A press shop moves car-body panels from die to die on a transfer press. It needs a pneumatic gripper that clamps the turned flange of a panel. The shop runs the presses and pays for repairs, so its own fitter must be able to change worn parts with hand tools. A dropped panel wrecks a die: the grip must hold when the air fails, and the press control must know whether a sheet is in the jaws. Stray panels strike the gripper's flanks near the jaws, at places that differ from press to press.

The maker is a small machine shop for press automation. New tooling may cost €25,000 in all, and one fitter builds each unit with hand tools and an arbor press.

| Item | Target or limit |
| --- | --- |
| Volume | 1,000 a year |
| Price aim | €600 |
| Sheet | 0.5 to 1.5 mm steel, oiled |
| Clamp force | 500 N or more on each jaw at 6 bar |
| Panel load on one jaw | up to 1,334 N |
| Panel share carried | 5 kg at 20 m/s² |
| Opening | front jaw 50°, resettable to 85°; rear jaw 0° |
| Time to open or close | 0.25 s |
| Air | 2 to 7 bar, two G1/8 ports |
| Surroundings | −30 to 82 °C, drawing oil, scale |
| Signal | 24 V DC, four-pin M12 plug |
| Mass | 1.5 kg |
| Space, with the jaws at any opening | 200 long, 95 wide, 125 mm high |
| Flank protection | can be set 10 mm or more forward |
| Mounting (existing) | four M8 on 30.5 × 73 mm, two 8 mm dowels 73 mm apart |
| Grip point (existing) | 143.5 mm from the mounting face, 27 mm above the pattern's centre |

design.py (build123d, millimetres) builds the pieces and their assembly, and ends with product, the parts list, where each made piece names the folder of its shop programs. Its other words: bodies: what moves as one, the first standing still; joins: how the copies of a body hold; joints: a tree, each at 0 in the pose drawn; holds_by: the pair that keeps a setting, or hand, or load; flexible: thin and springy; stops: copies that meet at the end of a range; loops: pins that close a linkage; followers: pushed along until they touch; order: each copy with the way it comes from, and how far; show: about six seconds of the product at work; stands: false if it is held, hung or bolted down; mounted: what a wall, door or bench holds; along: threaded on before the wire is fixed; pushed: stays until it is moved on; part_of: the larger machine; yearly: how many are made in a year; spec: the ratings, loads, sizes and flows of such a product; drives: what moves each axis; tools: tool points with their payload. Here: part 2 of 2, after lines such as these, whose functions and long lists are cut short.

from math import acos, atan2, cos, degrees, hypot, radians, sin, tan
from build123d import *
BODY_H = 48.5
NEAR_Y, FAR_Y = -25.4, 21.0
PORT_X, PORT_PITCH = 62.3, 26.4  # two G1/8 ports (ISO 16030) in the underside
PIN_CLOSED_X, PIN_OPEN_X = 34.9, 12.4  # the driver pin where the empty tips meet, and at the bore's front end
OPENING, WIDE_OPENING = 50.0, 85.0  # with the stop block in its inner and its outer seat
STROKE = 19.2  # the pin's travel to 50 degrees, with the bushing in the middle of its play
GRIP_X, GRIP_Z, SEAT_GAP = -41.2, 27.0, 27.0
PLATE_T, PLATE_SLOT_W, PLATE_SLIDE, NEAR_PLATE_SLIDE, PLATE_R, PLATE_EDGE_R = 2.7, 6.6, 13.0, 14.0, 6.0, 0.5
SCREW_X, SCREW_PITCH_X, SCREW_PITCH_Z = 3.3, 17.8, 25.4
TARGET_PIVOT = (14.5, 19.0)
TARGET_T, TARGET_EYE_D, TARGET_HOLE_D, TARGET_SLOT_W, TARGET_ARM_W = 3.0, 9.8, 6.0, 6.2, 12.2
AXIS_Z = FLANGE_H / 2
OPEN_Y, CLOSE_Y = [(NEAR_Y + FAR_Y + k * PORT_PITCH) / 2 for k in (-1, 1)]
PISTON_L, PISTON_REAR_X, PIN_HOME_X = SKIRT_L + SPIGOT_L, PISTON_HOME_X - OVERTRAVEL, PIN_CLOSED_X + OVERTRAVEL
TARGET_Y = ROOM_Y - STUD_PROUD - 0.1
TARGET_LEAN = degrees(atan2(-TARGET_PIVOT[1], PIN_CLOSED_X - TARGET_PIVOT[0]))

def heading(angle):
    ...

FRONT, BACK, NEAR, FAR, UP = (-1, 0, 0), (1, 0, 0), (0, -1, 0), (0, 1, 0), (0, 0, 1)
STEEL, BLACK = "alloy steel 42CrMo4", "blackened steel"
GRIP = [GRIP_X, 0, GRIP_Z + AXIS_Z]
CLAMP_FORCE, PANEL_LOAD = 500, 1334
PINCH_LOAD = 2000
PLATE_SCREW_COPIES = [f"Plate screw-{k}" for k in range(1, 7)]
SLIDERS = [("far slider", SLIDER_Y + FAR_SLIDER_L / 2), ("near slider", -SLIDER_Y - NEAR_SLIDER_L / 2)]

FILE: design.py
# Each plate is set by hand along its slots and clamped by its screws: name, face, travel, copy, the screws that end the travel
PLATES = [("near plate", NEAR_Y, NEAR_PLATE_SLIDE, "Near impact plate-1", PLATE_SCREW_COPIES[1:3]),
          ("far plate", FAR_Y, PLATE_SLIDE, "Far impact plate-1", PLATE_SCREW_COPIES[4:6])]
PORT_Z = AXIS_Z - BODY_H / 2 + 2

product = {
    "name": "Pneumatic sheet metal clamp (angular cam gripper) with flange jaws",
    "yearly": 1000,
    "pieces": {
        "Body": {"folder": "body", "material": "aluminium 6061-T6", "finish": "#38383a hard anodised aluminium"},
        "Passage plug": {"folder": "passage_plug", "material": "brass C360", "finish": "brass"},
        "Piston rod": {"folder": "piston_rod", "material": STEEL, "finish": "steel"},
        "Piston": {"folder": "piston", "material": "aluminium 6061-T6", "finish": "aluminium"},
        "Bore plug": {"folder": "bore_plug", "material": "aluminium 6061-T6", "finish": "aluminium"},
        "Jaw A": {"folder": "jaw_a", "material": STEEL, "finish": BLACK},
        "Jaw B": {"folder": "jaw_b", "material": STEEL, "finish": BLACK},
        "Tip": {"folder": "tip", "material": STEEL, "finish": BLACK},
        "Stop block": {"folder": "stop_block", "material": "cast steel", "finish": "zinc steel"},
        "Stop pad": {"folder": "stop_pad", "material": "TPU", "finish": "#e8a8c0 plastic"},
        "Jaw bushing": {"folder": "jaw_bushing", "material": "bearing steel 100Cr6", "finish": "steel"},
        "Near slider bushing": {"folder": "near_slider", "material": "phosphor bronze", "finish": "bronze"},
        "Far slider bushing": {"folder": "far_slider", "material": "phosphor bronze", "finish": "bronze"},
        "Near impact plate": {"folder": "near_plate", "material": "steel C45", "finish": BLACK},
        "Far impact plate": {"folder": "far_plate", "material": "steel C45", "finish": BLACK},
        "Sensor cover": {"folder": "sensor_cover", "material": "aluminium 6061-T6", "finish": "#d9a51e anodised aluminium"},
        "Sensor target": {"folder": "sensor_target", "material": "mild steel S235", "finish": "zinc steel"},
        "Target hub": {"folder": "target_hub", "material": "phosphor bronze", "finish": "bronze"},
        "Target pivot": {"folder": "target_pivot", "material": "free-cutting steel 11SMnPb30", "finish": BLACK},
        "Piston seal": {"bought": "two-way pneumatic piston seal 32 x 24 x 3, NBR", "material": "rubber NBR", "finish": "black rubber"},
        "Rod seal": {"bought": "press-in rod lip seal with rubber-covered steel case 10 x 18 x 4.5, FKM", "material": "rubber FKM", "finish": "black rubber"},
        "Plug O-ring": {"bought": "ORING 31.5x1.5", "material": "rubber NBR", "finish": "black rubber"},
        "Rod O-ring": {"bought": "ORING 5.5x1", "material": "rubber NBR", "finish": "black rubber"},
        "Shock pad": {"bought": "urethane cylinder bumper 28 x 20 x 3", "material": "TPU", "finish": "black rubber"},
        "Retaining ring": {"bought": "DIN 472 retaining ring 34 x 1.5 (circlip)", "material": "spring steel", "finish": BLACK, "flexible": True},
        "Pivot pin": {"bought": "ISO 8734 hardened dowel pin 8 x 45", "material": "bearing steel 100Cr6", "finish": "steel"},
        "Driver pin": {"bought": "ISO 8734 hardened dowel pin 6 x 60", "material": "bearing steel 100Cr6", "finish": "steel"},
        "Piston screw": {"bought": "ISO10642 M5x16", "finish": BLACK},
        "Tip screw": {"bought": "DIN 7984 low head socket screw M8x16", "material": STEEL, "finish": BLACK,
                      "threads": [{"male": True, "d": 8, "pitch": 1.25, "from": [0, 0, 0], "to": [0, 0, -16]}]},
        "Stop screw": {"bought": "ISO4762 M6x20", "finish": BLACK},
        "Plate screw": {"bought": "ISO4762 M6x10", "finish": BLACK},
        "Cover screw": {"bought": "ISO4762 M5x25", "finish": BLACK},
        "Switch screw": {"bought": "ISO4762 M3x16", "finish": BLACK},
        "Target clip": {"bought": "DIN6799 3.2", "finish": BLACK},
        "Switch": {"bought": "inductive proximity sensor, potted, range 1.5 mm, 24 V DC PNP 100 mA, 4-pin M12 plug, rated -40 to 85 C", "material": "PBT-GF30", "finish": "black plastic", "grams": 30},
        "Label": {"bought": "self-adhesive polyester label 40 x 12.7", "material": "PET", "finish": "#c9d3dc plastic"},
    },
    "bodies": {
        "body": ["Body-1"],
        "piston": ["Piston rod-1", "Piston-1", "Piston seal-1", "Shock pad-1", "Rod O-ring-1", "Piston screw-1", "Driver pin-1",
                   "Jaw bushing-1", "Jaw bushing-2"],
        "far slider": ["Far slider bushing-1"],
        "near slider": ["Near slider bushing-1"],
        "jaw A": ["Jaw A-1", "Tip-1", "Tip screw-1", "Stop block-1", "Stop pad-1", "Stop screw-1"],
        "jaw B": ["Jaw B-1", "Tip-2", "Tip screw-2"],
        "near plate": ["Near impact plate-1"],
        "far plate": ["Far impact plate-1"],
        "target": ["Sensor target-1", "Target hub-1"],
    },
    "joins": [
        ["Passage plug-1", "Body-1", "press"], ["Passage plug-2", "Body-1", "press"], ["Shock pad-1", "Piston-1", "press"],
        ["Rod seal-1", "Body-1", "press"], ["Retaining ring-1", "Body-1", "snap"], ["Stop pad-1", "Stop block-1", "overmould"],
        ["Target pivot-1", "Sensor cover-1", "press"], ["Target hub-1", "Sensor target-1", "press"], ["Target clip-1", "Target pivot-1", "snap"],
        ["Label-1", "Body-1", "glue"], ["Label-2", "Body-1", "glue"],
    ],
    # The ranges are those of the 50 degree seat; the outer seat gives jaw A 85 degrees at 22.2 of the 22.5 that the bore leaves
    "joints": [
        {"name": "piston", "type": "slide", "on": "body", "moves": "piston", "at": [PIN_CLOSED_X, 0, AXIS_Z], "axis": FRONT, "range": [0, STROKE]},
        *[{"name": name, "type": "slide", "on": "body", "moves": name, "at": [PIN_CLOSED_X, y, AXIS_Z], "axis": FRONT} for name, y in SLIDERS],
        {"name": "jaw A", "type": "hinge", "on": "body", "moves": "jaw A", "at": [0, 0, AXIS_Z], "axis": NEAR, "range": [0, OPENING]},
        {"name": "jaw B", "type": "hinge", "on": "body", "moves": "jaw B", "at": [0, 0, AXIS_Z], "axis": FAR, "range": [0, 2.0]},
        *[{"name": name, "type": "slide", "on": "body", "moves": name, "at": [SCREW_X, y, AXIS_Z], "axis": FRONT, "range": [0, travel], "holds_by": [screws[0], plate]}
          for name, y, travel, plate, screws in PLATES],
        {"name": "target", "type": "hinge", "on": "body", "moves": "target", "at": [TARGET_PIVOT[0], TARGET_Y, TARGET_PIVOT[1] + AXIS_Z], "axis": FAR},
    ],
    # Each jaw is moved both ways by its bushing in the closed cam slot.
    "followers": [{"joint": "jaw A", "between": ["Jaw A-1", "Jaw bushing-1"], "pushed": True},
                  {"joint": "jaw B", "between": ["Jaw B-1", "Jaw bushing-2"], "pushed": True}],
    "loops": [{"between": ["target", "piston"], "type": "slot", "at": [PIN_CLOSED_X, TARGET_Y - TARGET_T / 2, AXIS_Z], "axis": FAR, "along": heading(TARGET_LEAN)},
              *[{"between": [name, "piston"], "at": [PIN_CLOSED_X, y, AXIS_Z], "axis": FAR} for name, y in SLIDERS]],
    "stops": [{"joint": "jaw A", "at": 0, "between": ["Tip-1", "Tip-2"]},
              {"joint": "jaw A", "at": OPENING, "between": ["Stop pad-1", "Jaw B-1"]},
              *[{"joint": name, "at": end, "between": [screw, plate]} for name, _, travel, plate, screws in PLATES for end, screw in zip((0, travel), screws)]],
    # Air: 2 to 7 bar from the press's 5/2 valve to the two ports; 435 N closing and 483 N opening at 6 bar.
    # Electrics: 24 V DC from the press's input card to the switch's M12 plug, 100 mA at most; lead and tubes belong to the press.
    "drives": [{"joint": "piston", "by": ["Body-1", "Piston-1"], "rated": 435, "peak": 507, "speed": 100}],
    "tools": [{"on": "Tip-2", "at": GRIP, "payload_kg": 5}],
    "order": [
        {"put": ["Body-1"]},
        {"put": ["Passage plug-1"], "from": NEAR, "travel": 10},
        {"put": ["Passage plug-2"], "from": BACK, "travel": 10},
        {"put": ["Rod seal-1"], "from": BACK, "travel": 60},
        {"put": ["Piston rod-1"], "from": FRONT, "travel": 105},
        {"group": "piston", "steps": [{"put": ["Piston-1"]}, {"put": ["Piston seal-1"], "from": BACK, "travel": 15},
                                      {"put": ["Shock pad-1"], "from": FRONT, "travel": 10}, {"put": ["Rod O-ring-1"], "from": FRONT, "travel": 15}]},
        {"put": ["@piston"], "from": BACK, "travel": 30},
        {"put": ["Piston screw-1"], "from": BACK, "travel": 35},
        {"group": "plug", "steps": [{"put": ["Bore plug-1"]}, {"put": ["Plug O-ring-1"], "from": BACK, "travel": 10}]},
        {"put": ["@plug"], "from": BACK, "travel": 20},
        {"put": ["Retaining ring-1"], "from": BACK, "travel": 10},
        # The pad comes moulded on its block, and is not slid on
        {"group": "stop", "steps": [{"put": ["Stop block-1"]}, {"put": ["Stop pad-1"], "from": NEAR, "travel": 15}]},
        {"group": "long jaw", "steps": [{"put": ["Jaw A-1"]}, {"put": ["Tip-1"], "from": BACK, "travel": 20}, {"put": ["Tip screw-1"], "from": BACK, "travel": 25},
                                        {"put": ["@stop"], "from": NEAR, "travel": 15}, {"put": ["Stop screw-1"], "from": NEAR, "travel": 25}]},
        {"put": ["@long jaw"], "from": FRONT, "travel": 70},
        {"group": "short jaw", "steps": [{"put": ["Jaw B-1"]}, {"put": ["Tip-2"], "from": FRONT, "travel": 20}, {"put": ["Tip screw-2"], "from": FRONT, "travel": 25}]},
        {"put": ["@short jaw"], "from": UP, "travel": 90},
        {"put": ["Pivot pin-1"], "from": NEAR, "travel": 55},
        {"put": ["Driver pin-1"], "from": FAR, "travel": 55},
        {"put": ["Jaw bushing-1"], "from": FAR, "travel": 35},
        {"put": ["Jaw bushing-2"], "from": NEAR, "travel": 25},
        {"put": ["Far slider bushing-1"], "from": FAR, "travel": 30},
        {"put": ["Near slider bushing-1"], "from": NEAR, "travel": 20},
        {"put": ["Near impact plate-1"], "from": NEAR, "travel": 15},
        {"put": PLATE_SCREW_COPIES[:3], "from": NEAR, "travel": 15},
        {"put": ["Far impact plate-1"], "from": FAR, "travel": 20},
        {"put": PLATE_SCREW_COPIES[3:], "from": FAR, "travel": 20},
        {"group": "target", "steps": [{"put": ["Sensor target-1"]}, {"put": ["Target hub-1"], "from": NEAR, "travel": 10}]},
        {"group": "sensor", "steps": [{"put": ["Sensor cover-1"]}, {"put": ["Target pivot-1"], "from": FAR, "travel": 15},
                                      {"put": ["@target"], "from": NEAR, "travel": 20}, {"put": ["Target clip-1"], "from": (0, 0, -1), "travel": 50},
                                      {"put": ["Switch-1"], "from": FAR, "travel": 10}, {"put": ["Switch screw-1", "Switch screw-2"], "from": FAR, "travel": 25}]},
        {"put": ["@sensor"], "from": FAR, "travel": 25},
        {"put": ["Cover screw-1", "Cover screw-2"], "from": FAR, "travel": 35},
        {"put": ["Label-1", "Label-2"], "from": UP, "travel": 25},
    ],
    "show": [{"move": {"piston": 10}, "seconds": 0.75, "steady": True}, {"move": {"piston": STROKE}, "seconds": 2.5, "steady": True},
             {"move": {"piston": 10}, "seconds": 2.5, "steady": True}, {"move": {"piston": 0}, "seconds": 0.75, "steady": True}],
    "stands": False,
    "mounted": ["Body-1"],
    "part_of": "transfer press tooling",
    "spec": {
        "grams": 1270,
        "celsius": [-30, 82],
        "mates": [["Body-1", "G1/8"]],
        "loads": [{"in": "Body-1", "bar": 7}, {"on": "Tip-1", "newtons": PANEL_LOAD, "way": FRONT, "at": GRIP},
                  {"on": "Tip-2", "newtons": PANEL_LOAD, "way": BACK, "at": GRIP},
                  {"on": "Tip-1", "newtons": PINCH_LOAD, "way": FRONT, "at": GRIP}, {"on": "Tip-2", "newtons": PINCH_LOAD, "way": BACK, "at": GRIP}],
        "work": [{"drive": "piston", "by": "fluid", "out": "jaw A", "travel": OPENING, "newtons": CLAMP_FORCE * GRIP_Z, "rated": 435}],
        "flows": [{"of": "air", "bar": 7, "in": [PORT_X, OPEN_Y, PORT_Z], "out": [PISTON_REAR_X + 1.5, 0, AXIS_Z + 13], "bore": 2.5},
                  {"of": "air", "bar": 7, "in": [PORT_X, CLOSE_Y, PORT_Z], "out": [PORT_X, 0, AXIS_Z + 11], "bore": 2.5}],
    },
}
